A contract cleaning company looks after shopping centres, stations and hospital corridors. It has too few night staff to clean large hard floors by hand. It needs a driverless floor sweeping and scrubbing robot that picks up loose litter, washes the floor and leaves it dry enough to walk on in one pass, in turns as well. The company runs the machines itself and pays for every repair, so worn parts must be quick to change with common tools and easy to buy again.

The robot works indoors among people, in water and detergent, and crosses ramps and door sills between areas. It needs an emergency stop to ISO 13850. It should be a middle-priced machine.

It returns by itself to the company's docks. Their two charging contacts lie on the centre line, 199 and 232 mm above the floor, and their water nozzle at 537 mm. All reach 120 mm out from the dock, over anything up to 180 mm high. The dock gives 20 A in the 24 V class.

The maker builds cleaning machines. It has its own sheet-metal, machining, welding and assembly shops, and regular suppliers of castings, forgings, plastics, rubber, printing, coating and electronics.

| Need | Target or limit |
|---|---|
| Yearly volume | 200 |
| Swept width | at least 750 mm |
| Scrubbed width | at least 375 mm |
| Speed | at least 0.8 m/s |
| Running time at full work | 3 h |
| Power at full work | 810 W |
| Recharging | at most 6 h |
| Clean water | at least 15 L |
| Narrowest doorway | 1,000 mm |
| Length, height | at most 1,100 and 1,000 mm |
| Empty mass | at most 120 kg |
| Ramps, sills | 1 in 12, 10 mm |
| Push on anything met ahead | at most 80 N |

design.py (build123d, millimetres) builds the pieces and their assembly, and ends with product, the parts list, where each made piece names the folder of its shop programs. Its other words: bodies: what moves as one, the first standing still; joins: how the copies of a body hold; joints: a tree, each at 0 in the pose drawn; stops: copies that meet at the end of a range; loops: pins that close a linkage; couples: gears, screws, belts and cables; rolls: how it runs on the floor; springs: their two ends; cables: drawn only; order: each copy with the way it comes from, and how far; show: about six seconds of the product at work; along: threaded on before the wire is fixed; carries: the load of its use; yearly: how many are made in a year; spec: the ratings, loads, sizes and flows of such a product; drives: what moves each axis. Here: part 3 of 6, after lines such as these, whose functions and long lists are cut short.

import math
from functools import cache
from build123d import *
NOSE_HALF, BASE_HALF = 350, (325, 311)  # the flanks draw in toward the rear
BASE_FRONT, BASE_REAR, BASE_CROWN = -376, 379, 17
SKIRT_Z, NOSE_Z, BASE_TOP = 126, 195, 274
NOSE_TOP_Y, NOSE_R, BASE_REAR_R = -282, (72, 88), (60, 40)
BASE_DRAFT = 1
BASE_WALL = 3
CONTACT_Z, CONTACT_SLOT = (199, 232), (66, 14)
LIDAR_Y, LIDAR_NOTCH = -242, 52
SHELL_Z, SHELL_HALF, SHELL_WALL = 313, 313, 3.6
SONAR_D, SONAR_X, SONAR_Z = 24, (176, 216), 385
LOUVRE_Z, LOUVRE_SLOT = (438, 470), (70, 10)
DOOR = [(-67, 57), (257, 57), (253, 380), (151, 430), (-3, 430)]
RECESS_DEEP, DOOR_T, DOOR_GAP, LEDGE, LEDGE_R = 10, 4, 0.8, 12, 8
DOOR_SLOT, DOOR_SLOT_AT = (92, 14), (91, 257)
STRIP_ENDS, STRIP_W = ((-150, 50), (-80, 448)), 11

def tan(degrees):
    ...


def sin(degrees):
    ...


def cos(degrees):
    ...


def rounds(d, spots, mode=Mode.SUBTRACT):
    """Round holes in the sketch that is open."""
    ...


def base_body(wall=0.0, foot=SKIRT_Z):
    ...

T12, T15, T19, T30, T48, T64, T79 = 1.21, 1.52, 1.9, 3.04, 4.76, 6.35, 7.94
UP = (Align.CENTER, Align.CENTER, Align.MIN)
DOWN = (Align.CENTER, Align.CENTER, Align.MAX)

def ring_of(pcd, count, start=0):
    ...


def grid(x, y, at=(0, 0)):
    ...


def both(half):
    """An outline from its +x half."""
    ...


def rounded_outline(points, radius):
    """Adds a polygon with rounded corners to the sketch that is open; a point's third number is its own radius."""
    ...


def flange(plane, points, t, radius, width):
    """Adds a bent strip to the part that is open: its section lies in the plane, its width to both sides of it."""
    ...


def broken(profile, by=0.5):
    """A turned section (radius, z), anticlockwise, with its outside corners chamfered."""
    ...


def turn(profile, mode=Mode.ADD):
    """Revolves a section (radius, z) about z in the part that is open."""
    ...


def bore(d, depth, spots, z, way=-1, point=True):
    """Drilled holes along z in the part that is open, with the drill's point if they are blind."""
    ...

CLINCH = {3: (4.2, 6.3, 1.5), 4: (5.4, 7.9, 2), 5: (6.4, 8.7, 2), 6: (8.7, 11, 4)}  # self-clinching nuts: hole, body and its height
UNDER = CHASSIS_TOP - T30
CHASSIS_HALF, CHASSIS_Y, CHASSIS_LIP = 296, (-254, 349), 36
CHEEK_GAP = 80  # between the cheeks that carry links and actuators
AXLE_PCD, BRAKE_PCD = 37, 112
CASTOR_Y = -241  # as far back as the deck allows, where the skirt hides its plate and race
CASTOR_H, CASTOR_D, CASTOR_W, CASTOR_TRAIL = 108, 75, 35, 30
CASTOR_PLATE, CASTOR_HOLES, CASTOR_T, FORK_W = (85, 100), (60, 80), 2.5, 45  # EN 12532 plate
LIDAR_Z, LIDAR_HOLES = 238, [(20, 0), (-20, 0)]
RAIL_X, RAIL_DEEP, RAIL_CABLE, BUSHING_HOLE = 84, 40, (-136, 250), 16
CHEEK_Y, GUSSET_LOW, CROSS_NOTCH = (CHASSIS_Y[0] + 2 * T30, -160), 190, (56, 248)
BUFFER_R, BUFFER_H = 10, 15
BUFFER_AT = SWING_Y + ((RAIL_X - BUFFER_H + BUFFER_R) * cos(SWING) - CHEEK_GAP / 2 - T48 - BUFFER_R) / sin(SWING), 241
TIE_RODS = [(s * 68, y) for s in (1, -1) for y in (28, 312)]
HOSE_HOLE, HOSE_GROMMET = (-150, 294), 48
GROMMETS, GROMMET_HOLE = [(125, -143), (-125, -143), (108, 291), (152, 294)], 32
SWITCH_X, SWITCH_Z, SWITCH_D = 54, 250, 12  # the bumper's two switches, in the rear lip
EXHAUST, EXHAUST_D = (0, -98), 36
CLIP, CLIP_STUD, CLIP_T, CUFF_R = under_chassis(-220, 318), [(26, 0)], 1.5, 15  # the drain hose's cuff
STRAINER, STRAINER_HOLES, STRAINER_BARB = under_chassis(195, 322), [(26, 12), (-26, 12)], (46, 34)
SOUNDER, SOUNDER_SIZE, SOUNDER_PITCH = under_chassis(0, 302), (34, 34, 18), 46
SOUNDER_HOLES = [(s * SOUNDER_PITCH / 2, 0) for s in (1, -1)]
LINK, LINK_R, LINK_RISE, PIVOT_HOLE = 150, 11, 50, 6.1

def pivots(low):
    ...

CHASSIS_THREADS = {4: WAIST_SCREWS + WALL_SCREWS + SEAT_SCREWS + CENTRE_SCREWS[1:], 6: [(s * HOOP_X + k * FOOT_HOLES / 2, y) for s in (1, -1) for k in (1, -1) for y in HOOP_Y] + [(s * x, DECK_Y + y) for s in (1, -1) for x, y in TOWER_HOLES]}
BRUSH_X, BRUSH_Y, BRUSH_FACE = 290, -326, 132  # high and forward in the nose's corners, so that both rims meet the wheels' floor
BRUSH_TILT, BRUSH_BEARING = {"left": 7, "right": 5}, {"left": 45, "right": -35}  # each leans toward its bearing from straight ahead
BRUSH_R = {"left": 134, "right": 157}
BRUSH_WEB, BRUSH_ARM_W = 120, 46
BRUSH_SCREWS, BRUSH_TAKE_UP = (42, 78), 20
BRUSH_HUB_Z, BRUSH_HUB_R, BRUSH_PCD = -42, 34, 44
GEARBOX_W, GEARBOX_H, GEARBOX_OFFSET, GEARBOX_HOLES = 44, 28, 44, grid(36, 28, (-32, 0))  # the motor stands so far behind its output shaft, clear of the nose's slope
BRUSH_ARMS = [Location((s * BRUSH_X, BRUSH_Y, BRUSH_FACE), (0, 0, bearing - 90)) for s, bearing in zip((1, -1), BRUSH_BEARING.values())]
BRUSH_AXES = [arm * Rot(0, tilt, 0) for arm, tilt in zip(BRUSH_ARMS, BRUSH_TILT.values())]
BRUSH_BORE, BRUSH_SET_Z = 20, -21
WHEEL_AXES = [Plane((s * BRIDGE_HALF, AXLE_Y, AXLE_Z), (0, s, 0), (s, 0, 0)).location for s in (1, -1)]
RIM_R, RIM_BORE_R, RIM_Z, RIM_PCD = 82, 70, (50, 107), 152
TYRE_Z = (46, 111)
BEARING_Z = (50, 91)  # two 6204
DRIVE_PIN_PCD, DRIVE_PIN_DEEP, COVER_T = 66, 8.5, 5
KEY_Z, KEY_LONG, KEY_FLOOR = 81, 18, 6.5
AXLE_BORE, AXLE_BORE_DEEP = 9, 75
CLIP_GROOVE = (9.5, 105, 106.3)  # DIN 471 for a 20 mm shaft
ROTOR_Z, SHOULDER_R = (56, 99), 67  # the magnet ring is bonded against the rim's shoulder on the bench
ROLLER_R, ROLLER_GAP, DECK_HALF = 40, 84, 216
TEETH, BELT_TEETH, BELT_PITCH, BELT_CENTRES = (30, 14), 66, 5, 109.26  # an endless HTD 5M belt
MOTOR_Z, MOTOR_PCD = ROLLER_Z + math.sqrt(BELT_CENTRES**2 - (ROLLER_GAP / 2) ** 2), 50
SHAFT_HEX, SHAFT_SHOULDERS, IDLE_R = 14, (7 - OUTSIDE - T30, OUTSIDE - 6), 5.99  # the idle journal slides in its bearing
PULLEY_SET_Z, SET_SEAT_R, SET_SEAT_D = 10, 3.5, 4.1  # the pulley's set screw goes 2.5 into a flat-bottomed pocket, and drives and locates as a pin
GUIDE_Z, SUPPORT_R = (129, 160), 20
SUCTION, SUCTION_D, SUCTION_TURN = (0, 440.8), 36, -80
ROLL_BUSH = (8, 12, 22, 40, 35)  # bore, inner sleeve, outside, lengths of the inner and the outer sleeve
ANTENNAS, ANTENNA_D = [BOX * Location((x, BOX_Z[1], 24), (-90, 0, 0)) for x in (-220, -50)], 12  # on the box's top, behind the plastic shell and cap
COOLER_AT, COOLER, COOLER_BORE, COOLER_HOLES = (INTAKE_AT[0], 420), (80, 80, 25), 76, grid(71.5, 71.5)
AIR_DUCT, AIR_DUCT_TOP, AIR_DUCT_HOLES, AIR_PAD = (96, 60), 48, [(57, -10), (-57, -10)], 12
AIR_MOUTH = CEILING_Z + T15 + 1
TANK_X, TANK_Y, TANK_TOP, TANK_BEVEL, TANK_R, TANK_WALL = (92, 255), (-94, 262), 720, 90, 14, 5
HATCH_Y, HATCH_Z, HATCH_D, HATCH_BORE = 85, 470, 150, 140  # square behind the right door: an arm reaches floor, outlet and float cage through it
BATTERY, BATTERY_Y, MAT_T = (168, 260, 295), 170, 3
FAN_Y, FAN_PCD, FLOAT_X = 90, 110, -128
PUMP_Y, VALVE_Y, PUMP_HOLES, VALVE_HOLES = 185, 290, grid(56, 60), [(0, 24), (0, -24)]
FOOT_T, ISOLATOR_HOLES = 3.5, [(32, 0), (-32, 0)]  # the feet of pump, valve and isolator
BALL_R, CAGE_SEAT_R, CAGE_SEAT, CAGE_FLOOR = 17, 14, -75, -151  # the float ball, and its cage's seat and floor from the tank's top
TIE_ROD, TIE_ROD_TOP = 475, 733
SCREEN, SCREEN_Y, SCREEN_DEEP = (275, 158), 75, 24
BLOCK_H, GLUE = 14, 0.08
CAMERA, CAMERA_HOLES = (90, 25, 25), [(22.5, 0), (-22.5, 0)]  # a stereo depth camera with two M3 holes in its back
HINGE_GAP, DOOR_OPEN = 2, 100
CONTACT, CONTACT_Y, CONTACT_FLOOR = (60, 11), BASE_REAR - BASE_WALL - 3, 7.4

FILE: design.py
@cache
def make_door():
    with BuildPart() as door:
        with BuildSketch():
            rounded_outline(DOOR, 2)
            with Locations(DOOR_SLOT_AT):
                RectangleRounded(*DOOR_SLOT, 2, mode=Mode.SUBTRACT)
        extrude(amount=DOOR_T / 2, both=True)
    return door.part


STRIP_LONG, LENS_T = math.dist(*STRIP_ENDS), 3
STRIP_AT = Location((*((a + b) / 2 for a, b in zip(*STRIP_ENDS)), -SHELL_WALL - GLUE), 90 - math.degrees(math.atan2(*(b - a for a, b in zip(*STRIP_ENDS)))))


@cache
def make_light_lens():
    with BuildPart() as lens:
        with BuildSketch():
            SlotCenterToCenter(STRIP_LONG, STRIP_W + 12)
        extrude(amount=-LENS_T)
    return lens.part


@cache
def make_louvre():
    with BuildPart() as louvre:
        with BuildSketch():
            RectangleRounded(LOUVRE_SLOT[0] - 0.2, LOUVRE_SLOT[1] - 0.2, 4)
        extrude(amount=6, both=True)
        with BuildSketch(Plane.YZ):
            Polygon((-6, 1), (-6, 7), (6, 7), (6, 2), (3.6, 6), (1.4, 6), (-3.4, 1), align=None)
        extrude(amount=LOUVRE_SLOT[0], both=True, mode=Mode.SUBTRACT)
        with BuildSketch(Plane((0, -1, 0))):
            RectangleRounded(LOUVRE_SLOT[0] - 8, 4.4, 2)
        extrude(amount=6, both=True, mode=Mode.SUBTRACT)
    return louvre.part


def make_contact_block():
    with BuildPart() as block:
        with Locations((0, CONTACT_Y - CONTACT_FLOOR, sum(CONTACT_Z) / 2)):
            Box(90, 19, 56, align=(Align.CENTER, Align.MIN, Align.CENTER))
        add(base_body(BASE_WALL + GLUE, SKIRT_Z - 10), mode=Mode.INTERSECT)
        for z in CONTACT_Z:
            with Locations(Plane((0, CONTACT_Y, z), (1, 0, 0), (0, 1, 0)).location):
                Box(CONTACT[0] + 1, CONTACT[1] + 1, 5, align=UP, mode=Mode.SUBTRACT)
                bore(4.5, 8, [(20, 0), (-20, 0)], 0, point=False)
                Box(26, CONTACT[1] + 1, 8, align=DOWN, mode=Mode.SUBTRACT)  # the lug lies on the bare copper
    return block.part


@cache
def make_contact():
    with BuildPart() as contact:
        with BuildSketch():
            RectangleRounded(*CONTACT, 3)
            rounds(4, [(20, 0), (0, 0), (-20, 0)])
        extrude(amount=T48)
    return contact.part


# ---- Bought parts, to their catalogue sizes ----
CAP_HEADS = {3: (5.5, 3, 2.5), 4: (7, 4, 3), 5: (8.5, 5, 4), 6: (10, 6, 5)}  # ISO 4762: across, high, key
BUTTON_HEADS = {3: (5.7, 1.65, 2), 4: (7.6, 2.2, 2.5), 5: (9.5, 2.75, 3), 6: (10.5, 3.3, 4), 8: (14, 4.4, 5)}  # ISO 7380
SUNK_HEAD = 2.24  # ISO 10642: across, in diameters
SCREW_STANDARDS = {"Cap": "ISO4762", "Button": "ISO7380", "Countersunk": "ISO10642"}
FLANGE_NUTS = {4: (7, 4.65, 10, 0.9), 6: (10, 6, 14.2, 1.1)}  # DIN 6923: flats, high, flange and its edge


def hexagon(flats, z, high, mode=Mode.ADD):
    """A hexagonal prism in the part that is open."""
    add(Solid.extrude(Face(Wire.make_polygon([(x, y, z) for x, y in ring_of(flats / cos(30), 6)])), (0, 0, high)), mode=mode)


def make_ring(inside, outside, low, high):
    """Bearing rings, washers, seals, sleeves and magnets."""
    with BuildPart() as part:
        turn([(inside / 2, low), (outside / 2, low), (outside / 2, high), (inside / 2, high)])
    return part.part


def shank(d, length):
    return [(0, -length), (0.4 * d, -length), (d / 2, 0.1 * d - length), (d / 2, 0)]


@cache
def make_cap_screw(d, length):
    head, high, key = CAP_HEADS[d]
    with BuildPart() as screw:
        turn(shank(d, length) + [(head / 2, 0), (head / 2, high - 0.4), (head / 2 - 0.4, high), (0, high)])
        hexagon(key, high, -0.6 * high, Mode.SUBTRACT)
    return screw.part


@cache
def make_button_screw(d, length):
    head, high, key = BUTTON_HEADS[d]
    with BuildPart() as screw:
        with BuildSketch(Plane.XZ):
            with BuildLine():
                Polyline((0.62 * key, high), (0, high), *shank(d, length), (head / 2, 0), (head / 2, 0.15 * high))
                RadiusArc((head / 2, 0.15 * high), (0.62 * key, high), -0.6 * head)
            make_face()
        revolve(axis=Axis.Z)
        hexagon(key, high, -0.6 * high, Mode.SUBTRACT)
    return screw.part


def make_countersunk_screw(d, length):
    with BuildPart() as screw:
        turn(shank(d, length)[:-1] + [(d / 2, (1 - SUNK_HEAD) * d / 2), (SUNK_HEAD * d / 2, 0), (0, 0)])
        hexagon(BUTTON_HEADS[d][2], 0, -0.4 * d, Mode.SUBTRACT)
    return screw.part


def make_set_screw(d, length):
    with BuildPart() as screw:
        turn(shank(d, length) + [(0, 0)])
        hexagon(d / 2, 0, -d / 2, Mode.SUBTRACT)
    return screw.part


@cache
def make_nut(d, flats, high):
    with BuildPart() as nut:
        hexagon(flats, 0, high)
        Cylinder(d / 2, high, align=UP, mode=Mode.SUBTRACT)
    return nut.part


@cache
def make_clinch_nut(d):
    hole, body, high = CLINCH[d]
    with BuildPart() as nut:
        turn([(d / 2, -0.9), (hole / 2, -0.9), (hole / 2, 0), (body / 2, 0), (body / 2, high), (d / 2, high)])
    return nut.part


@cache
def make_flange_nut(d):
    flats, high, across, edge = FLANGE_NUTS[d]
    with BuildPart() as nut:
        hexagon(flats, 0, high)
        turn([(0, 0), (across / 2, 0), (across / 2, edge), (flats / 2, edge + 0.22 * (across - flats)), (0, edge + 0.22 * (across - flats))])
        Cylinder(d / 2, high, align=UP, mode=Mode.SUBTRACT)
    return nut.part


@cache
def make_stud():
    with BuildPart() as stud:
        turn([(0, 0), (2, 0), (2, 11.5), (1.55, 12), (0, 12)])
    return stud.part


def make_buffer():
    with BuildPart() as buffer:
        turn(shank(6, 18) + [(BUFFER_R, 0), (BUFFER_R, BUFFER_H - BUFFER_R), (0, BUFFER_H - BUFFER_R)])
        with Locations((0, 0, BUFFER_H - BUFFER_R)):
            Sphere(BUFFER_R, 0, 90, align=UP)
    return buffer.part


@cache
def make_shoulder_screw():
    with BuildPart() as screw:
        turn([(0, -11), (2.4, -11), (3, -10.4), (3, -2.6), (2.3, -2.6), (2.3, 0), (4, 0), (4, 10), (6.5, 10), (6.5, 15), (6, 15.5), (0, 15.5)])
        hexagon(4, 15.5, -3.3, Mode.SUBTRACT)
    return screw.part


def make_dowel(d, length):
    with BuildPart() as pin:
        turn(broken([(0, 0), (d / 2, 0), (d / 2, length), (0, length)], 0.6))
    return pin.part


def make_tie_rod():
    with BuildPart() as rod:
        turn(shank(6, TIE_ROD) + [(0, 0)])
    return rod.part


def make_standoff(d, flats, high):
    with BuildPart() as post:
        hexagon(flats, 0, high)
        turn(shank(d, 5) + [(0, 0)])
        bore(d, 6, [(0, 0)], high, point=False)
    return post.part


def make_bush(d, outside, length, rim):
    wall = (outside - d) / 2
    with BuildPart() as bush:
        turn([(d / 2 + 0.03, wall - length), (outside / 2, wall - length), (outside / 2, 0), (rim / 2, 0), (rim / 2, wall), (d / 2 + 0.03, wall)])
    return bush.part


def make_grommet(hole):
    r = hole / 2
    with BuildPart() as grommet:
        turn([(r - 3, -2), (r + 2, -2), (r + 2, 0), (r, 0), (r, T30), (r + 2, T30), (r + 2, T30 + 2), (r - 3, T30 + 2)])
    return grommet.part


RUBBER_GROMMET_HOLE = 10  # hole in the panel
RUBBER_GROMMET_T = 1.5  # panel thickness
RUBBER_GROMMET_BORE = 7  # bore, for the cable
RUBBER_GROMMET_OD = 14  # flange diameter
RUBBER_GROMMET_F = 2  # flange thickness, each side
RUBBER_GROMMET_H = 5.5  # height over all
RUBBER_GROMMET_SKIN = 0  # skin that closes the bore at the outer face, 0 if open


def make_rubber_grommet_grommet():
    with BuildPart() as grommet:
        with Locations((0, 0, RUBBER_GROMMET_F / 2), (0, 0, -RUBBER_GROMMET_T - RUBBER_GROMMET_F / 2)):
            Cylinder(RUBBER_GROMMET_OD / 2, RUBBER_GROMMET_F)
        fillet(grommet.edges(), 0.4 * RUBBER_GROMMET_F)
        with Locations((0, 0, -RUBBER_GROMMET_T / 2)):
            Cylinder(RUBBER_GROMMET_HOLE / 2, RUBBER_GROMMET_T)  # the groove that the panel sits in
        with Locations((0, 0, RUBBER_GROMMET_F - RUBBER_GROMMET_SKIN)):
            Cylinder(RUBBER_GROMMET_BORE / 2, RUBBER_GROMMET_H - RUBBER_GROMMET_SKIN, align=(Align.CENTER, Align.CENTER, Align.MAX), mode=Mode.SUBTRACT)
        rims = grommet.edges().filter_by(GeomType.CIRCLE).filter_by(lambda e: abs(e.radius - RUBBER_GROMMET_BORE / 2) < 0.01).sort_by(Axis.Z)
        fillet(rims[:1] if RUBBER_GROMMET_SKIN else rims, 0.2 * RUBBER_GROMMET_F)
    return grommet.part


def make_rail_bushing():
    with BuildPart() as bushing:
        turn([(6.5, -T48 - 3.2), *bead(BUSHING_HOLE, T48), (BUSHING_HOLE / 2, 0), (9.5, 0), (9.5, 1.5), (6.5, 1.5)])
    return bushing.part


def make_roller_bearing(inner):
    """One ring of a 6001. The row of balls is drawn as a ridge of the inner one."""
    with BuildPart() as ring:
        turn([(6, 0), (8.55, 0), (8.55, 2), (12, 2), (12, 6), (8.55, 6), (8.55, 8), (6, 8)] if inner else
             [(8.85, 0), (14, 0), (14, 8), (8.85, 8), (8.85, 6.05), (12.05, 6.05), (12.05, 1.95), (8.85, 1.95)])
    return ring.part


def make_gland(d, flats, through, high):
    with BuildPart() as gland:
        hexagon(flats, 0, 5)
        turn([(0, -9), (d / 2, -9), (d / 2, 5), (flats / 2 - 0.5, 5), (flats / 2 - 0.5, high - 6), (through / 2 + 2, high), (0, high)])
        Cylinder(through / 2, 3 * high, mode=Mode.SUBTRACT)
    return gland.part


CASTOR_AXLE = Location((-CASTOR_TRAIL, 0, CASTOR_D / 2 - CASTOR_H), (90, 0, 0))


def make_castor_plate():
    with BuildPart() as plate:
        with BuildSketch():
            RectangleRounded(*CASTOR_PLATE[::-1], 8)
            rounds(8.5, grid(*CASTOR_HOLES[::-1]))
        extrude(amount=-CASTOR_T)
        turn([(0, -16.6), (4.8, -16.6), (7.4, -14.2), (5, -14.2), (5, -6.5), (28, -6.5), (23, -CASTOR_T), (0, -CASTOR_T)])  # race and king pin
    return plate.part


def make_castor_fork():
    top, low = -11.5, CASTOR_D / 2 - CASTOR_H - 11
    with BuildPart() as fork:
        flange(Plane.YZ, both([((FORK_W - CASTOR_T) / 2, z) for z in (low - 5, top - CASTOR_T / 2)]), CASTOR_T, 3.75, 2 * CASTOR_D)
        with BuildSketch(Plane.XZ):
            rounded_outline([(30, top, 0), (-30, top, 0), (-CASTOR_TRAIL - 14, low, 10), (8 - CASTOR_TRAIL, low, 10), (30, -20, 0)], 0)
        extrude(amount=FORK_W, both=True, mode=Mode.INTERSECT)
        turn([(0, top), (30, top), (28, -7), (0, -7)])
        Cylinder(5.1, 30, mode=Mode.SUBTRACT)
        with Locations(CASTOR_AXLE):
            Cylinder(4, FORK_W + 20)
            for s in (1, -1):
                hexagon(13, s * FORK_W / 2, s * 8)
    return fork.part


def make_castor_wheel():
    hub = FORK_W / 2 - CASTOR_T - 0.2
    with BuildPart() as wheel:
        with BuildSketch(Plane.XZ):
            half = [(4.1, hub, 0), (9, hub, 0), (9, 8, 0), (25, 8, 0), (28.5, CASTOR_W / 2, 0), (CASTOR_D / 2, CASTOR_W / 2, 4)]
            rounded_outline([(r, -z, f) for r, z, f in half] + half[::-1], 0)
        revolve(axis=Axis.Z)
    return wheel.part


def make_lidar():
    with BuildPart() as lidar:
        with BuildSketch():
            RectangleRounded(50, 50, 5)
        extrude(amount=35)
        turn([(0, 35), (22, 35), (22, 39), (21.5, 39), (20, 68), (18, 70), (0, 70)])
        bore(3, 6, LIDAR_HOLES, 0, 1, False)
    return lidar.part

def make_bumper_switch():
    """From the chassis's rear lip; its plunger is drawn as the base cover holds it, 2 mm past its switching point."""
    tip = BASE_REAR - BASE_WALL - (SWITCH_Z - SKIRT_Z) * tan(BASE_DRAFT) - BASE_CROWN * (SWITCH_X / (BASE_HALF[1] - BASE_REAR_R[0])) ** 2 - CHASSIS_Y[1] - 0.1
    with BuildPart() as switch:
        turn([(0, -26), (SWITCH_D / 2, -26), (SWITCH_D / 2, tip - 8), (3, tip - 8), (3, tip - 2), (1, tip), (0, tip)])
    return switch.part


def make_stator():
    with BuildPart() as stator:
        half = [(10, 13.5), (14.2, 13.5), (14.2, 9.5), (38, 9.5), (38, 21.5), (41, 24.5), (57, 24.5), (60, 21.5), (63.5, 21.5)]
        turn([(r, 77.5 - z) for r, z in half] + [(r, 77.5 + z) for r, z in reversed(half)])
        with Locations((6.4, 0, 77.5)):
            Box(12.8, 6, 27, mode=Mode.SUBTRACT)
        for near, far, top in ((9, 36, 81), (15, 24, 87)):  # a window for its own leads, and one for the read head's
            with Locations((-(near + far) / 2, 0, top)):
                Box(far - near, AXLE_BORE + 0.5, 25, align=DOWN, mode=Mode.SUBTRACT)
    return stator.part


def make_rotor():
    with BuildPart() as rotor:
        turn(broken([(64, ROTOR_Z[0]), (RIM_BORE_R - 0.05, ROTOR_Z[0]), (RIM_BORE_R - 0.05, ROTOR_Z[1]), (64, ROTOR_Z[1])]))
    return rotor.part


def make_key():
    with BuildPart() as key:
        with BuildSketch():
            SlotOverall(KEY_LONG, 6)
        extrude(amount=6)
    return key.part


def make_circlip():
    inner, gap, lug = CLIP_GROOVE[0], 3.6, 4
    with BuildPart() as clip:
        with BuildSketch():
            rounds(2 * inner + 4.16, [(0, 0.52)], Mode.ADD)
            with Locations((0, -0.6 * inner)):
                Rectangle(gap + 2 * lug, inner + lug, align=(Align.CENTER, Align.MAX))
            Circle(inner + lug, mode=Mode.INTERSECT)
            Circle(inner, mode=Mode.SUBTRACT)
            Rectangle(gap, inner + 2 * lug, align=(Align.CENTER, Align.MAX), mode=Mode.SUBTRACT)
            fillet(vertices(), 0.39)
            rounds(2, [(-3.8, -10.85), (3.8, -10.85)])
        extrude(amount=1.2)
    return clip.part


def make_read_head():
    with BuildPart() as head:
        Box(14, 10, 3, align=UP)
    return head.part


LEVER_SWITCH, LEVER_LUG, LEVER_SWITCH_HOLES = 71, 3, [(0, 7), (0, -7)]


def make_brake():
    """The axle's flange centres it. Its release lever lies along x, and stays over when it is thrown; at rest it presses a switch on the lug under it."""
    with BuildPart() as brake:
        turn([(25.05, 0), (64, 0), (64, 33), (38, 33), (38, 30.2), (46, 30.2), (46, 23.8), (26, 23.8), (25.05, 22)])
        with Locations(Location((62, 0, 18), (0, 90, 0))):
            Cylinder(4, 50, align=UP)
            with Locations((0, 0, 48)):
                Cone(5, 8, 22, align=UP)
        with BuildSketch(Plane((LEVER_SWITCH - 3, 0, 0))):
            RectangleRounded(18, 24, 3)
            rounds(3.4, [(x + 3, y) for x, y in LEVER_SWITCH_HOLES])
        extrude(amount=LEVER_LUG)
        bore(6, 12, ring_of(BRAKE_PCD, 4, 45), 0, 1, False)
    return brake.part


def make_lever_switch():
    """Its plunger is drawn as the lever at rest holds it, 1 mm past its switching point."""
    with BuildPart() as switch:
        Box(12, 22, 9, align=UP)
        Cylinder(1.5, 14 - LEVER_LUG, align=UP)
        bore(3, 7, LEVER_SWITCH_HOLES, 0, 1, False)
    return switch.part


def make_brake_disc():
    with BuildPart() as disc:
        add(make_ring(56, 90, 24, 30))
        with Locations(*((x, y, 30) for x, y in ring_of(DRIVE_PIN_PCD, 3))):
            CounterSinkHole(3.1, 4.1, 6, 90)
    return disc.part


def make_gear_motor():
    with BuildPart() as motor:
        with BuildSketch():
            SlotCenterPoint((-GEARBOX_OFFSET / 2, 0), (0, 0), GEARBOX_W)
        extrude(amount=GEARBOX_H)
        Cylinder(11, 2, align=DOWN)
        with Locations((-GEARBOX_OFFSET, 0, GEARBOX_H)):
            Cylinder(21, 58, align=UP)
        chamfer(motor.edges().group_by(Axis.Z)[-1], 2)
        turn([(0, -2), (5.05, -2), (5.05, 9.9), (7.1, 9.9), (7.1, 14), (0, 14)], Mode.SUBTRACT)
        bore(4, 8, GEARBOX_HOLES, 0, 1, False)
    return motor.part


def make_gear_shaft():
    with BuildPart() as shaft:
        turn([(0, -34), (4.5, -34), (5, -33.5), (5, 10), (7, 10), (7, 13.9), (0, 13.9)])
        with Locations((5.5, 0, -12)):
            Box(2, 10, 22, align=DOWN, mode=Mode.SUBTRACT)
    return shaft.part


def make_side_brush(side):
    """A polypropylene disc with a cone of nylon tufts."""
    # The tufts are drawn as the floor presses them; free, they reach 8 lower
    r, tilt, tufts = BRUSH_R[side], BRUSH_TILT[side], 60
    tip, seat = (r * sin(tilt) - BRUSH_FACE) / cos(tilt), BRUSH_HUB_Z - 14
    star = lambda radius, z: Wire.make_polygon([(x * (1 - 0.035 * (k % 2)), y * (1 - 0.035 * (k % 2)), z) for k, (x, y) in enumerate(ring_of(2 * radius, 2 * tufts))])
    with BuildPart() as brush:
        add(Solid.make_loft([star(r, tip), star(BRUSH_HUB_R + 4, BRUSH_HUB_Z)], ruled=True))
        turn([(0, tip), (r - 34, tip), (30, seat), (0, seat)], Mode.SUBTRACT)
        bore(4.5, 14, ring_of(BRUSH_PCD, 3), BRUSH_HUB_Z, point=False)
    return brush.part


EYE_W = 19.6


def eye(slot=0):
    """An actuator's eye in the part that is open; its pin runs along y, and a slot toward -z."""
    for across, mode in ((20, Mode.ADD), (10.2, Mode.SUBTRACT)):
        with BuildSketch(Plane.XZ) as shape:
            SlotCenterPoint((0, -slot / 2), (0, 0), across) if slot else Circle(across / 2)
        extrude(shape.sketch, EYE_W / 2, both=True, mode=mode)


def make_actuator(shut):
    """The case, from its eye along +z; shut is from eye to eye with the rod drawn in."""
    with BuildPart() as case:
        with BuildSketch(Plane.XY.offset(14)):
            SlotCenterPoint((-19, 0), (0, 0), 44)
        extrude(amount=30)
        turn([(0, 6), (9, 6), (9, 14), (16.5, 14), (16.5, shut - 18), (10.1, shut - 18), (10.1, 44), (0, 44)])
        with Locations((-38, 0, 44)):
            Cylinder(19, 58, align=UP)
        eye()
    return case.part


def make_actuator_rod(shut, slot=0):
    with BuildPart() as rod:
        turn([(r, z - slot) for r, z in ((0, 45 - shut), (10, 45 - shut), (10, -13), (8, -11), (8, -5.5), (0, -5.5))])
        eye(slot)
    return rod.part


def make_roller():
    """A hexagon-bored core with rows of bristles."""
    with BuildPart() as roller:
        with BuildSketch():
            Polygon(*((x * (1 - 0.3 * (k % 3 == 2)), y * (1 - 0.3 * (k % 3 == 2))) for k, (x, y) in enumerate(ring_of(2 * ROLLER_R, 48))), align=None)
            RegularPolygon(SHAFT_HEX / 2, 6, major_radius=False, mode=Mode.SUBTRACT)
        extrude(amount=DECK_HALF - 5.5, both=True)
    return roller.part


def make_roller_motor():
    """Its face is on the side plate's inside; z is the drive's."""
    with BuildPart() as motor:
        turn([(0, -118), (28, -118), (31.5, -114), (31.5, -T30), (12.5, -T30), (12.5, -1), (4.05, -1), (4.05, -14.9), (6.1, -14.9), (6.1, -19), (0, -19)])
        bore(5, 10, ring_of(MOTOR_PCD, 4), -T30, point=False)
    return motor.part


def make_motor_shaft():
    with BuildPart() as shaft:
        turn([(0, -18.9), (6, -18.9), (6, -15), (4, -15), (4, 28), (0, 28)])
        with Locations((4.5, 0, 4)):
            Box(2, 8, 24, align=UP, mode=Mode.SUBTRACT)
    return shaft.part


PITCH_R = [n * BELT_PITCH / math.tau for n in TEETH]
BELT_SLANT = math.asin((PITCH_R[0] - PITCH_R[1]) / BELT_CENTRES)
BELT_RUN, BELT_Z = BELT_CENTRES * math.cos(BELT_SLANT), 20.6
LAND, TOOTH_IN = 0.57, 1.15  # inside the pitch line: the belt's land, and the middle of a tooth
PULLEY_TURNS = [90 - math.degrees(BELT_SLANT - back / r) for back, r in zip((BELT_PITCH / 2, (BELT_RUN - BELT_PITCH / 2) % BELT_PITCH), PITCH_R)]


def on_belt(s, inside):
    """The point that lies s along the belt, clockwise from the top of the large pulley."""
    for centre, r, start, wrap, way in ((0, PITCH_R[0], math.pi / 2 - BELT_SLANT, math.pi - 2 * BELT_SLANT, 1), (BELT_CENTRES, PITCH_R[1], BELT_SLANT - math.pi / 2, math.pi + 2 * BELT_SLANT, -1)):
        if s < BELT_RUN:
            return centre + (r - inside) * math.cos(start) + s * math.sin(start), (r - inside) * math.sin(start) - s * math.cos(start)
        r, s = sum(PITCH_R) - r, s - BELT_RUN
        if s < r * wrap or way < 0:
            return BELT_CENTRES - centre + (r - inside) * math.cos(start - s / r), (r - inside) * math.sin(start - s / r)
        s -= r * wrap


def make_belt():
    with BuildPart() as belt:
        with BuildSketch():
            for inside, mode in ((-1.17, Mode.ADD), (LAND, Mode.SUBTRACT)):
                top = on_belt(0, inside), on_belt(BELT_RUN, inside)
                with BuildLine():
                    Line(*top)
                    ThreePointArc(top[1], (BELT_CENTRES + PITCH_R[1] - inside, 0), (top[1][0], -top[1][1]))
                    Line(*((x, -y) for x, y in top))
                    ThreePointArc(top[0], (inside - PITCH_R[0], 0), (top[0][0], -top[0][1]))
                make_face(mode=mode)
            rounds(2.8, [on_belt((k + 0.5) * BELT_PITCH, TOOTH_IN) for k in range(BELT_TEETH)], Mode.ADD)
        extrude(amount=4.5, both=True)
    return belt.part


def make_pulley(size):
    """size 0 is the roller's, 1 the motor's; the set screw points along x."""
    r, shaft = PITCH_R[size] - LAND, (12, 8)[size]
    with BuildPart() as pulley:
        with BuildSketch(Plane.XY.offset(BELT_Z)):
            Circle(r)
            rounds(3.3, ring_of(2 * (PITCH_R[size] - TOOTH_IN), TEETH[size]))
        extrude(amount=5.4, both=True)
        with Locations((0, 0, BELT_Z - 6), (0, 0, BELT_Z + 6)):
            Cylinder(r + 2.4, 1.2)
        with Locations((0, 0, PULLEY_SET_Z)):
            Cylinder(shaft / 2 + 6, 8)
        Cylinder(shaft / 2, 60, mode=Mode.SUBTRACT)
        with Locations(Location((0, 0, PULLEY_SET_Z), (0, 90, 0))):
            Cylinder(2, 13, align=UP, mode=Mode.SUBTRACT)
    return pulley.part


def make_star_knob():
    with BuildPart() as knob:
        with BuildSketch(Plane.XY.offset(30)):
            Circle(25)
            rounds(9, ring_of(52, 11))
            fillet(vertices(), 1.5)
        extrude(amount=17)
        turn(shank(8, 16) + [(10, 0), (10, 24), (16, 30), (0, 30)])
    return knob.part


def make_guide_roller():
    with BuildPart() as roller:
        with BuildSketch(Plane.XZ):
            rounded_outline([(5.05, 0.15, 0), (12, 0.15, 0), (12, 4, 0), (37.5, 4, 11), (37.5, 27, 11), (12, 27, 0), (12, 31, 0), (5.05, 31, 0)], 0)
        revolve(axis=Axis.Z)
    return roller.part


def make_support_fork():
    """About its axle, which runs along x."""
    with BuildPart() as fork:
        flange(Plane.XZ, both([(9, -7), (9, 25)]), 2, 2, 16)
        with Locations(Rot(0, 90, 0)):
            Cylinder(3, 24)
        with Locations((0, 0, 26)):
            Cylinder(4, 59, align=UP)
    return fork.part


def make_support_wheel():
    with BuildPart() as wheel:
        turn(broken([(3.05, -7.8), (SUPPORT_R, -7.8), (SUPPORT_R, 7.8), (3.05, 7.8)], 1.5))
    return wheel.part


def make_unit(size, pitch):
    """A boxed electric unit with a screw lug at each end."""
    with BuildPart() as unit:
        with BuildSketch():
            RectangleRounded(*size[:2], 2)
        extrude(amount=size[2])
        with BuildSketch():
            SlotCenterToCenter(pitch, 11)
            rounds(4.5, [(pitch / 2, 0), (-pitch / 2, 0)])
        extrude(amount=2)
    return unit.part


TERMINALS, BATTERY_PORT = [(58, -96), (-58, -96)], (-70, -40)


def make_battery():
    with BuildPart() as battery:
        with BuildSketch():
            RectangleRounded(*BATTERY[:2], 8)
        extrude(amount=BATTERY[2])
        with Locations(*((x, y, BATTERY[2]) for x, y in TERMINALS)):
            Cylinder(9, 12, align=UP)
        bore(8, 12, TERMINALS, BATTERY[2] + 12, point=False)
        with Locations((*BATTERY_PORT, BATTERY[2])):  # M12 socket for CAN
            Cylinder(7, 10, align=UP)
    return battery.part


def make_terminal_fuse():
    with BuildPart() as fuse:
        Box(22, 22, 22, align=UP)
        turn(shank(8, 10) + [(0, 0)])
    return fuse.part


def make_pump():
    with BuildPart() as pump:
        with BuildSketch():
            RectangleRounded(68, 72, 5)
            rounds(4.5, PUMP_HOLES)
        extrude(amount=FOOT_T)
        with Locations(Location((0, 0, 24), (90, 0, 0))):
            Cylinder(22, 90)
        with Locations((0, 56, 27)):
            Box(46, 24, 46)
            Cylinder(4, 76, rotation=(0, 90, 0))
    return pump.part


def make_valve():
    with BuildPart() as valve:
        with BuildSketch():
            SlotOverall(60, 22, rotation=90)
            rounds(4.5, VALVE_HOLES)
        extrude(amount=FOOT_T)
        Box(24, 26, 24, align=UP)
        Cylinder(12, 56, align=UP)
        with Locations(Location((0, 0, 14), (0, 90, 0))):
            Cylinder(4, 38)
    return valve.part


def make_strainer():
    """It hangs from its foot; the cock is on the inlet, at -x, and the bowl unscrews by hand."""
    (stud, back), (reach, low) = STRAINER_HOLES[0], STRAINER_BARB
    with BuildPart() as strainer:
        with BuildSketch():
            with Locations((0, back)):
                SlotCenterToCenter(2 * stud, 14)
            rounds(4.5, STRAINER_HOLES)
        extrude(amount=FOOT_T)
        turn([(0, 0), (9, 0), (9, low - 12), (17, low - 10), (17, low + 12), (15, low + 12), (14, low + 48), (10, low + 52), (0, low + 52)])
        with Locations((0, 0, low)):
            Cylinder(4, 2 * reach, rotation=(0, 90, 0))
        with Locations((2 - stud, 0, low - 6)):
            Cylinder(6, 18, align=UP)
            with Locations((-4, 0, 18)):
                Box(18, 5, 6, align=UP)
    return strainer.part


def make_cooler():
    side, _, deep = COOLER
    with BuildPart() as fan:
        with BuildSketch():
            RectangleRounded(side, side, 4)
            Circle(COOLER_BORE / 2, mode=Mode.SUBTRACT)
            rounds(4.3, COOLER_HOLES)
        extrude(amount=deep)
        Cylinder(17.5, deep - 0.5, align=UP)
        with PolarLocations(0, 2, 45, 180):  # struts
            Box(COOLER_BORE + 2, 4, 3, align=UP)
        with Locations(*(Rot(0, 0, 360 * k / 7) * Location((25, 0, 14), (40, 0, 0)) for k in range(7))):  # flat blades
            Box(22, 22, 1.2)
    return fan.part


def make_air_pad():
    """It is cut 2 over size, and drawn as the duct squeezes it."""
    wide, deep = AIR_DUCT
    with BuildPart() as pad:
        with BuildSketch(Plane.XZ.offset(COOLER_AT[1] - AIR_MOUTH - 2 * T12)):
            with Locations((0, (deep - T12) / 2)):
                RectangleRounded(wide - 2 * T12, deep - T12, 2)
        extrude(amount=-AIR_PAD)
    return pad.part


def make_antenna():
    with BuildPart() as antenna:
        turn([(0, -12), (ANTENNA_D / 2, -12), (ANTENNA_D / 2, 0), (8, 0), (8, 4), (6, 8), (4.5, 127), (3, 130), (0, 130)])
    return antenna.part


def make_roll_bush(inner):
    """The steel inner sleeve, or the rubber with its outer sleeve, which is 0.04 tight in the block."""
    through, sleeve, outside, long, short = ROLL_BUSH
    return make_ring(through + 0.2, sleeve, -long / 2, long / 2) if inner else make_ring(sleeve, outside + 0.04, -short / 2, short / 2)


FAN_HORN = (-44, -100, -32)


def make_fan():
    with BuildPart() as fan:
        turn([(0, -130), (36, -130), (44, -122), (44, -62), (66, -58), (72, -52), (72, -5), (67, 0), (23, 0), (23, 8), (18, 8), (18, 3), (19, 3), (19, -20), (0, -20)])
        with Locations(Location((FAN_HORN[0], -40, FAN_HORN[2]), (90, 0, 0))):  # exhaust
            Cylinder(16, -FAN_HORN[1] - 40, align=UP)
            Cylinder(14, -FAN_HORN[1] - 40, align=UP, mode=Mode.SUBTRACT)
        bore(5, 12, ring_of(FAN_PCD, 3), 0, point=False)
    return fan.part


def make_isolator():
    with BuildPart() as isolator:
        with BuildSketch():
            RectangleRounded(78, 44, 8)
            rounds(4.5, ISOLATOR_HOLES)
        extrude(amount=FOOT_T)
        Cylinder(21, 26, align=UP)
        Box(40, 10, 42, align=UP)
    return isolator.part


def bead(d, wall):
    """Part of a turned section: the catch behind a wall, with its lead-in."""
    return [(d / 2, -wall - 3.2), (d / 2 + 0.4, -wall - 1), (d / 2 + 0.4, -wall - 0.6), (d / 2, -wall - 0.2)]


def make_tank_cap(d):
    with BuildPart() as cap:
        turn([(0, -10), (d / 2 - 1, -10), (d / 2, -9), *bead(d, TANK_WALL), (d / 2, 0), (d / 2 + 6, 0), (d / 2 + 6, 6), (d / 2 + 4, 8), (0, 8)])
        Box(0.8 * d, 8, 14, align=UP)
    return cap.part


def elbow(d, hose, reach, inside):
    """A tank elbow in the part that is open; its barb points along -y, and inside is its section behind the wall."""
    turn([*inside, (d / 2, 0), (d / 2 + 4, 0), (d / 2 + 4, 3), (hose / 2 + 2, 3), (hose / 2 + 2, reach + hose / 2 + 2), (0, reach + hose / 2 + 2)])
    barb = Plane((0, 0, reach), (1, 0, 0), (0, -1, 0))
    add(Solid.make_cylinder(hose / 2, hose / 2 + 26, barb))
    add(Solid.make_cylinder(0.4 * hose, hose / 2 + 26, barb), mode=Mode.SUBTRACT)


def make_elbow(d, hose, reach, deep=10, snaps=False):
    with BuildPart() as part:
        elbow(d, hose, reach, [(0, -deep), (d / 2, -deep), *(bead(d, TANK_WALL) if snaps else [])])
        bore(0.86 * hose, reach + deep + 0.46 * hose, [(0, 0)], -deep, 1, False)
    return part.part


def make_inlet_elbow():
    """Its spout is shut at the end and open below, so that the water falls out of the air away from the float cage."""
    with BuildPart() as part:
        elbow(SUCTION_D, 32, 32, [(0, -80), (SUCTION_D / 2, -80)])
        bore(28, 124, [(0, 0)], -77, 1, False)
        with Locations((0, -12, -46)):
            Box(26, 24, 60, mode=Mode.SUBTRACT)
    return part.part


def make_fill_valve():
    with BuildPart() as valve:
        turn([(0, -110), (15, -110), (15, 0), (20, 0), (20, 3), (12, 8), (4, 8), (4, 26), (3.2, 26), (3.2, -30), (0, -30)])
        with Locations(Location((0, 0, -24), (90, 0, 0))):
            Cylinder(5, 40, mode=Mode.SUBTRACT)
    return valve.part


def make_hatch_ring():
    r = HATCH_D / 2
    with BuildPart() as ring:
        turn([(HATCH_BORE / 2, -7), (r, -7), (r, 0), (r + 5, 0), (r + 5, 3), (r, 3), (r, 12), (HATCH_BORE / 2, 12)])
    return ring.part


def make_hatch():
    with BuildPart() as lid:
        turn([(0, 0), (HATCH_BORE / 2, 0), (HATCH_BORE / 2, 12), (HATCH_D / 2, 12), (HATCH_D / 2, 14), (HATCH_D / 2 - 2, 16), (0, 16)])
        with Locations((0, 0, 16)):
            Box(90, 8, 6, align=UP)
    return lid.part


def make_lug():
    """A ring terminal whose barrel is bent up."""
    with BuildPart() as lug:
        with BuildSketch():
            SlotCenterPoint((3.5, 0), (0, 0), 9)
            rounds(4.3, [(0, 0)])
        extrude(amount=1.5)
        with Locations((8, 0, 0)):
            Cylinder(3, 12, align=UP)
    return lug.part


def make_silencer():
    """A foam body under the chassis, and a barb above it."""
    with BuildPart() as silencer:
        turn([(0, 40), (0, 20), (14, 20), (14, -36), (16, -36), (16, -8), (EXHAUST_D / 2, -8), *bead(EXHAUST_D, T30), (EXHAUST_D / 2, 0), (30, 0), (30, 37), (27, 40)])
    return silencer.part


def make_drain_plug():
    """The drain hose's cuff, with its valve shut and its cap on."""
    with BuildPart() as plug:
        turn([(0, -18), (12.5, -18), (12.5, -38), (CUFF_R, -38), (CUFF_R, 11), (CUFF_R - 1, 12), (0, 12)])
    return plug.part


def make_hose_clip():
    """The cuff's axis runs along y; it opens toward +z."""
    (stud, _), middle = CLIP_STUD[0], CUFF_R + CLIP_T + 0.5
    with BuildPart() as clip:
        with Locations((stud / 2, 0, 0)):
            Box(stud + 14, 14, CLIP_T, align=UP)
        with Locations(Location((0, 0, middle), (90, 0, 0))):
            Cylinder(CUFF_R + CLIP_T, 14)
            Cylinder(CUFF_R, 14, mode=Mode.SUBTRACT)
        with Locations((0, 0, middle)):
            Box(25, 14, 20, align=UP, mode=Mode.SUBTRACT)
        bore(4.5, CLIP_T, CLIP_STUD, CLIP_T, point=False)
    return clip.part


def make_level_sender():
    with BuildPart() as sender:
        turn([(0, -400), (7, -400), (7, -375), (4, -375), (4, -10), (8, -10), *bead(16, TANK_WALL), (8, 0), (12, 0), (12, 8), (0, 8)])
    return sender.part


def make_float_cage():
    """A closed standpipe down to the ball's seat."""
    low = CAGE_FLOOR - 4
    with BuildPart() as cage:
        turn([(0, low), (22, low), *bead(44, TANK_WALL), (22, 0), (26, 0), (26, 8), (18, 8), (18, 3), (19, 3), (19, CAGE_SEAT + 10), (CAGE_SEAT_R, CAGE_SEAT + 5), (CAGE_SEAT_R, CAGE_SEAT), (19, CAGE_SEAT), (19, CAGE_FLOOR), (0, CAGE_FLOOR)])
        with Locations(*(Location((0, 0, CAGE_FLOOR), angle) for angle in (0, 90))):
            Box(50, 20, CAGE_SEAT - CAGE_FLOOR - 5, align=UP, mode=Mode.SUBTRACT)
    return cage.part


def make_float_ball():
    with BuildPart() as ball:
        Sphere(BALL_R)
    return ball.part


def make_sonar():
    with BuildPart() as sonar:
        turn([(0, -18), (9, -18), (SONAR_D / 2, -12), *bead(SONAR_D, SHELL_WALL + 0.3), (SONAR_D / 2, 0.6), (0, 0.6)])
    return sonar.part


def make_sonar_bezel():
    with BuildPart() as bezel:
        turn([(SONAR_D / 2 - 1, 0.6), (15.5, 0.6), (15.5, 1.2), (14.5, 2), (SONAR_D / 2 - 1, 0.9)])
    return bezel.part


def make_camera():
    with BuildPart() as camera:
        with BuildSketch():
            RectangleRounded(*CAMERA[:2], 9)
        extrude(amount=CAMERA[2])
        bore(3, 4, CAMERA_HOLES, 0, 1, False)
        bore(11, 0.8, [(x, 0) for x in (-32, -16, 10, 32)], CAMERA[2], point=False)
    return camera.part


def make_light_strip():
    with BuildPart() as strip:
        Box(STRIP_LONG, 10, 2.5, align=DOWN)
    return strip.part


def make_screen():
    with BuildPart() as screen:
        with BuildSketch():
            RectangleRounded(SCREEN[0] + 10, SCREEN[1] + 10, 6)
        extrude(amount=-1.1)
        with BuildSketch():
            RectangleRounded(SCREEN[0] - 1, SCREEN[1] - 1, 4)
        extrude(amount=-SCREEN_DEEP)
    return screen.part


def make_stop_button():
    with BuildPart() as button:
        with BuildSketch(Plane.XZ):
            rounded_outline([(0, -46), (11, -46), (11, 0), (14.5, 0), (14.5, 4), (10, 6), (10, 11), (20, 13, 1), (20, 18.5, 2), (12, 20, 8), (0, 20)], 0)
        revolve(axis=Axis.Z)
    return button.part


def make_push_button():
    with BuildPart() as button:
        turn(broken([(0, -24), (6, -24), (6, 0), (7.5, 0), (7.5, 3), (5, 3), (5, 18), (0, 18)]))
    return button.part


def make_panel_fitting(d, through):
    """The rear camera, or with a bore the water coupling."""
    with BuildPart() as fitting:
        turn([(through / 2, -24), (d / 2, -24), (d / 2, 0), (d / 2 + 2, 0), (d / 2 + 2, 1.5), (d / 2 - 2, 1.5), (d / 2 - 3, -1), (through / 2, -1)])
    return fitting.part


def hinge_leaf(z, long):
    """Knuckle, crank and leaf in the part that is open."""
    section = [(-1.2, 1.6), (0, 0), (2.7, 0.1), (2.7, DOOR_T + GLUE), (14, DOOR_T + GLUE), (14, DOOR_T + HINGE_GAP - GLUE), (2.5, DOOR_T + HINGE_GAP - GLUE)]
    add(Solid.extrude(Face(Wire.make_polygon([(x, y, z) for x, y in section])), (0, 0, long)))
    with Locations((0, 0, z)):
        Cylinder(2.5, long, align=UP)


def make_fixed_leaf():
    stop = lambda near: Face(Wire.make_polygon([(r * cos(a), r * sin(a), 0) for r, a in ((near, -DOOR_OPEN), (5, -DOOR_OPEN), (5, -150), (near, -150))]))
    with BuildPart() as leaf:
        Cylinder(1.2, 50)
        for z in (-25, 10.2):
            hinge_leaf(z, 14.8)
            add(Solid.extrude(Pos(0, 0, z) * stop(1.5), (0, 0, 14.8)))
        add(Solid.extrude(Pos(0, 0, -25) * stop(3), (0, 0, 50)))
        with Locations(*((8.35, DOOR_T + HINGE_GAP / 2, z) for z in (37, -37))):
            Box(11.3, HINGE_GAP - 2 * GLUE, 26)
    return leaf.part


def make_door_leaf():
    with BuildPart() as leaf:
        hinge_leaf(-10, 20)
        Cylinder(1.25, 20, mode=Mode.SUBTRACT)
        for x, wide, long in ((15, 4, 20), (28, 24, 50)):
            with Locations((x, DOOR_T + HINGE_GAP / 2, 0)):
                Box(wide, HINGE_GAP - 2 * GLUE, long)
    return leaf.part


def make_magnet_pad():
    with BuildPart() as pad:
        Box(7, 40, HINGE_GAP / 2 - 2 * GLUE, align=UP)
    return pad.part


# ---- Where every copy stands, what it moves with, what holds it, and when it is fitted ----
AT, BODIES, JOINS, JOINTS, LOOPS, DRIVEN, COUPLES, ORDER = {}, {"frame": []}, [], [], [], [], [], []
HERE = Location()
ABOVE, BELOW, LEFT, RIGHT, FRONT, REAR = (0, 0, 1), (0, 0, -1), (1, 0, 0), (-1, 0, 0), (0, -1, 0), (0, 1, 0)
SIDES = ("left", "right")


def xyz(v):
    return [round(c, 4) + 0.0 for c in v]


def put(name, *places, body="frame"):
    """Notes copies of a piece, and gives their names."""
    known = AT.setdefault(name, [])
    copies = [f"{name}-{len(known) + k + 1}" for k in range(len(places))]
    known += places
    BODIES.setdefault(body, []).extend(copies)
    return copies


def seats(frame, spots, z=0, way=1):
    """Places in a frame at the height z; with way -1 they are turned over."""
    return [frame * Location((x, y, z), (0 if way > 0 else 180, 0, 0)) for x, y in spots]


def seat(frame, z=0, way=1):
    return seats(frame, [(0, 0)], z, way)[0]


def fit(copies, way=1, travel=60, *then):
    """Steps of the order. way is the direction that they come from, or 1 or -1 for each copy's own z; then are further moves outward."""
    steps = {}
    for copy in copies:
        name, _, number = copy.rpartition("-")
        steps.setdefault(tuple(xyz(AT[name][int(number) - 1].z_axis.direction * way if way in (1, -1) else way)), []).append(copy)
    return [{"put": names, **({"path": [[c * travel for c in direction], *then]} if then else {"from": list(direction), "travel": travel})} for direction, names in steps.items()]


def first(copies):
    return [{"put": copies}]


def aside(name, steps, way, travel):
    """A group that is built on the bench and then fitted."""
    return [{"group": name, "steps": steps}, {"put": ["@" + name], "from": xyz(way), "travel": travel}]


def screws(kind, d, length, places, body="frame", *then):
    """Puts screws, and gives the steps that drive them."""
    return fit(put(f"{kind} screw M{d}x{length}", *places, body=body), 1, length + 8, *then)


def join(how, copies, *bases):
    JOINS.extend([copy, base, how] for copy in copies for base in bases)
    return copies


def clinch(threads, frame, z, base, body="frame", travel=8):
    """Presses nuts into a sheet's far face, which lies at z in the frame."""
    return [step for d, spots in threads.items() for step in fit(join("press", put(f"Clinch nut M{d}", *seats(frame, spots, z, -1), body=body), base), 1, travel)]


def on_studs(name, at, holes, base, foot=FOOT_T):
    """Fits a unit on studs that are pressed into a clamp or the chassis."""
    return fit(join("press", put("Stud", *seats(at, holes, -T30)), base), -1, 15) + fit(put(name, at), 1, 20) + fit(put("Flange nut M4", *seats(at, holes, foot)), 1, 10)


def hinge(name, on, at, axis, moves=None, **more):
    JOINTS.append({"name": name, "type": "hinge", "on": on, "moves": moves or name, "at": xyz(at), "axis": xyz(axis), **more})


def cheeks(thickness=T48):
    """The two upright planes of a pair of cheeks."""
    return [Plane.YZ.offset(x).location for x in (CHEEK_GAP / 2, -CHEEK_GAP / 2 - thickness)]


def cheek_seats(spots, x=CHEEK_GAP / 2 + T48, way=1):
    """Places on both sides for points (y, z); their z looks outward."""
    return [Location((s * x, y, z), (0, s * way * 90, 0)) for s in (1, -1) for y, z in spots]


# Chassis, castor, lidar and bumper switches.
(CHASSIS,) = put("Chassis", HERE)
(BRIDGE,) = join("weld", put("Axle bridge", HERE), CHASSIS)
castor_cheeks = join("weld", put("Castor cheek", *cheeks()), CHASSIS)
rails = join("weld", put("Rail", *(Plane.YZ.offset(x).location for x in (RAIL_X, -RAIL_X - T48))), CHASSIS, BRIDGE)
ORDER += first([CHASSIS]) + clinch(CHASSIS_THREADS, HERE, UNDER, CHASSIS, travel=50) + fit([BRIDGE], BELOW, 250) + fit(castor_cheeks, BELOW, 200) + fit(rails, BELOW, 250)
gussets = join("weld", put("Castor gusset", Plane.XZ.offset(-CHEEK_Y[0] - T48).location, Plane((0, CHEEK_Y[0], 0), (-1, 0, 0), (0, 1, 0)).location), CHASSIS)
for gusset, cheek, rail in zip(gussets, castor_cheeks, rails):
    join("weld", [gusset], cheek, rail)
cross_member = join("weld", put("Cross member", Plane.XZ.offset(-CHEEK_Y[1] - T79).location), CHASSIS, *castor_cheeks, *rails)
ORDER += fit(gussets + cross_member, BELOW, 200)
ORDER += fit(join("weld", put("Lidar shelf", Pos(0, LIDAR_Y, LIDAR_Z)), *castor_cheeks), FRONT, 120)
ORDER += fit(join("weld", put("Castor foot", Pos(0, 0, CASTOR_H)), *castor_cheeks), BELOW, 80)
BRUSH_WEBS = [arm * Plane.YZ.offset(-BRUSH_WEB).location for arm in BRUSH_ARMS]
for side, arm, web in zip(SIDES, BRUSH_ARMS, BRUSH_WEBS):
    hanger = join("weld", put("Brush hanger", arm), CHASSIS)
    ORDER += aside(f"{side} brush hanger", first(hanger) + clinch({6: [(0, z) for z in BRUSH_SCREWS]}, web, -1.5 * T48, *hanger), BELOW, 130)
ORDER += fit(put("Lidar", Pos(0, LIDAR_Y, LIDAR_Z)), ABOVE) + screws("Button", 3, 8, seats(Pos(0, LIDAR_Y), LIDAR_HOLES, LIDAR_Z - T30, -1))
castor = Location((0, CASTOR_Y, CASTOR_H), -90)
ORDER += fit(put("Castor plate", castor) + put("Castor fork", castor, body="castor swivel") + put("Castor wheel", castor * CASTOR_AXLE, body="castor wheel"), BELOW, 80)
for x, y in grid(*CASTOR_HOLES, (0, CASTOR_Y)):
    ORDER += screws("Button", 8, 10, [seat(Pos(x, y), CASTOR_H - CASTOR_T, -1)], "frame", (x, 0, 0), (0, 0, -100))
hinge("castor swivel", "frame", castor.position, ABOVE)
hinge("castor wheel", "castor swivel", (castor * CASTOR_AXLE).position, LEFT)
switches = [Location((s * SWITCH_X, CHASSIS_Y[1], SWITCH_Z), (-90, 0, 0)) for s in (1, -1)]
ORDER += fit(put("Bumper switch", *switches), 1, 40) + fit(put("Nut M12", *switches, *(seat(at, -T30, -1) for at in switches)), 1, 30)
# Grommets spring into their holes and hold by their lips
ORDER += fit(join("press", put("Grommet", *seats(HERE, GROMMETS, UNDER)) + put("Hose grommet", Pos(*HOSE_HOLE, UNDER)), CHASSIS), ABOVE, 20)
ORDER += fit(join("snap", put("Rail bushing", cheek_seats([RAIL_CABLE], RAIL_X + T48)[1]), rails[1]), 1, 20)
ORDER += on_studs("Hose clip", CLIP, CLIP_STUD, CHASSIS, CLIP_T) + on_studs("Strainer", STRAINER, STRAINER_HOLES, CHASSIS) + on_studs("Sounder", SOUNDER, SOUNDER_HOLES, CHASSIS, 2)
BUFFERS = put("Swing buffer", *cheek_seats([BUFFER_AT], RAIL_X, -1))
ORDER += fit(BUFFERS, 1, 30) + fit(put("Flange nut M6", *cheek_seats([BUFFER_AT], RAIL_X + T48)), 1, 20)
ORDER += fit(join("snap", put("Silencer", seat(Pos(*EXHAUST), UNDER, -1)), CHASSIS), BELOW, 80)
ORDER += fit(put("Tie rod", *seats(HERE, TIE_RODS, TIE_ROD_TOP)), 1, 30) + fit(put("Flange nut M6", *seats(HERE, TIE_RODS, UNDER, -1)), 1, 12)

# Hub motors.
for side, at in zip(SIDES, WHEEL_AXES):
    wheel, out, across = f"{side} wheel", at.z_axis.direction, at.x_axis.direction
    axle, stator = put("Axle", at), put("Hub stator", at)
    rim, inner, outer = (put(name, at, body=wheel) for name in ("Rim", "Inner cover", "Outer cover"))
    rotor = join("glue", put("Hub rotor", at, body=wheel), *rim)
    bearings = [join("press", put("Wheel bearing inner", seat(at, z)), *axle) + join("press", put("Wheel bearing outer", seat(at, z), body=wheel), *cover) for z, cover in zip(BEARING_Z, (inner, outer))]
    steps = first(inner) + fit(bearings[0], 1, 30) + fit(join("press", put("Shaft seal", at, body=wheel), *inner), -1, 20)
    steps += fit(join("press", put("Brake pin", *seats(at, ring_of(DRIVE_PIN_PCD, 3), 24.5), body=wheel), *inner), -1, 20)
    steps = first(axle) + aside(f"{side} inner cover", steps, out, 100)
    steps += fit(put("Key", at * Plane((KEY_FLOOR, 0, KEY_Z), (0, 0, 1), (1, 0, 0)).location), 1, 90) + fit(stator, 1, 70)
    steps += fit(join("glue", put("Read head", at * Location((-30.5, 0, 87.05), 90)), *stator), 1, 40) + fit(bearings[1], 1, 30) + fit(put("Circlip", seat(at, CLIP_GROOVE[1])), 1, 20)
    steps += aside(f"{side} rim", first(rim) + fit(rotor, 1, 60) + fit(join("glue", put("Tyre", at, body=wheel), *rim), 1, 80), out, 80)  # once cured; two long studs through the inner cover guide it over the stator
    steps += screws("Button", 4, 12, seats(at, ring_of(RIM_PCD, 6), RIM_Z[0] - COVER_T, -1), wheel)
    steps += aside(f"{side} outer cover", first(outer) + fit(join("glue", put("Pole ring", at, body=wheel), *outer), -1, 20), out, 40)
    steps += fit(put("Cover screw", *seats(at, ring_of(RIM_PCD, 6), RIM_Z[1] + COVER_T), body=wheel), 1, 20)
    brake = at * Rot(0, 0, 0 if side == "left" else 180)  # both levers point to the rear
    lug = brake * Pos(LEVER_SWITCH, 0, 0)
    steps += fit(put("Brake", brake) + put("Brake disc", at, body=wheel), -1, 50)
    steps += fit(put("Lever switch", seat(lug, LEVER_LUG)), ABOVE, 120) + screws("Button", 3, 8, seats(lug, LEVER_SWITCH_HOLES, 0, -1))
    ORDER += aside(f"{side} hub motor", steps, out, 150) + screws("Cap", 6, 16, seats(at, ring_of(AXLE_PCD, 4, 45) + ring_of(BRAKE_PCD, 4, 45), -T64, -1))
    hinge(wheel, "frame", at.position + out * sum(TYRE_Z) / 2, LEFT)
    DRIVEN.append({"joint": wheel, "by": stator + rotor, "rated": 13, "peak": 30, "speed": 570, "brake": True})

# Side brushes.
BRUSH_STEPS = []
for side, at, arm, web in zip(SIDES, BRUSH_AXES, BRUSH_ARMS, BRUSH_WEBS):
    brush, spots = f"{side} brush", [(0, z) for z in BRUSH_SCREWS]
    ORDER += fit(put(f"{side.title()} brush arm", arm), BELOW, 110) + fit(put("Large washer M6", *seats(web, spots, T48 / 2)), 1, 10) + screws("Cap", 6, 16, seats(web, spots, T48 / 2 + 2))
    motor = put("Brush motor", at) + put("Brush motor shaft", at, body=brush)
    ORDER += fit(motor, 1, 200) + screws("Button", 4, 12, seats(at, GEARBOX_HOLES, -T48, -1))
    ORDER += fit(put("Brush hub", at, body=brush), -1, 40) + fit(put("Set screw", at * Location((10.5, 0, BRUSH_SET_Z), (0, 90, 0)), body=brush), 1, 30)
    BRUSH_STEPS += fit(put(f"{side.title()} brush", at, body=brush), -1, 60) + screws("Cap", 4, 20, seats(at, ring_of(BRUSH_PCD, 3), BRUSH_HUB_Z - 14, -1), brush)
    hinge(brush, "frame", at.position, at.z_axis.direction)
    DRIVEN.append({"joint": brush, "by": motor, "rated": 2.7, "peak": 6, "speed": 660})


def links(name, on, moves, root, end):
    """Four equal links between two pairs of cheeks; gives the steps that pin them to what they carry, and to their root."""
    steps, rise = [], math.degrees(math.atan2(end[1] - root[1], end[0] - root[0]))
    for side, s in zip(SIDES, (1, -1)):
        for level, a, b in zip(("lower", "upper"), pivots(root), pivots(end)):
            body, x = f"{side} {level} {name} link", s * (CHEEK_GAP / 2 + T48 + 1.2)
            at = Plane((x, *a), (0, cos(rise), sin(rise)), (s, 0, 0)).location
            link = put("Link", at, body=body)
            steps += aside(body, first(link) + fit(join("press", put("Link bush", *seats(at, [(0, 0), (LINK, 0)], 0, -1), body=body), *link), 1, 20), (s, 0, 0), 30)
            hinge(body, on, (x, *a), LEFT)
            if (side, level) == ("left", "lower"):
                hinge(f"{name} level", body, (x, *b), LEFT, moves)
            else:
                LOOPS.append({"between": [body, moves], "at": xyz((x, *b)), "axis": LEFT})
    pinned = [fit(put("Shoulder screw", *cheek_seats(pivots(low)), body=body), 1, 30) + fit(put("Flange nut M6", *cheek_seats(pivots(low), CHEEK_GAP / 2, -1), body=body), 1, 12) for body, low in ((moves, end), (on, root))]
    return steps + pinned[0], pinned[1]


def eye_pin(name, long, at, body):
    """The steps that put a pin through an actuator's eye, with a spacer on each side."""
    return fit(put(name, cheek_seats([at], -long / 2)[0], body=body), 1, 70) + fit(put("Spacer", *cheek_seats([at], CHEEK_GAP / 2 - 30), body=body), 1, long / 2 - 5)
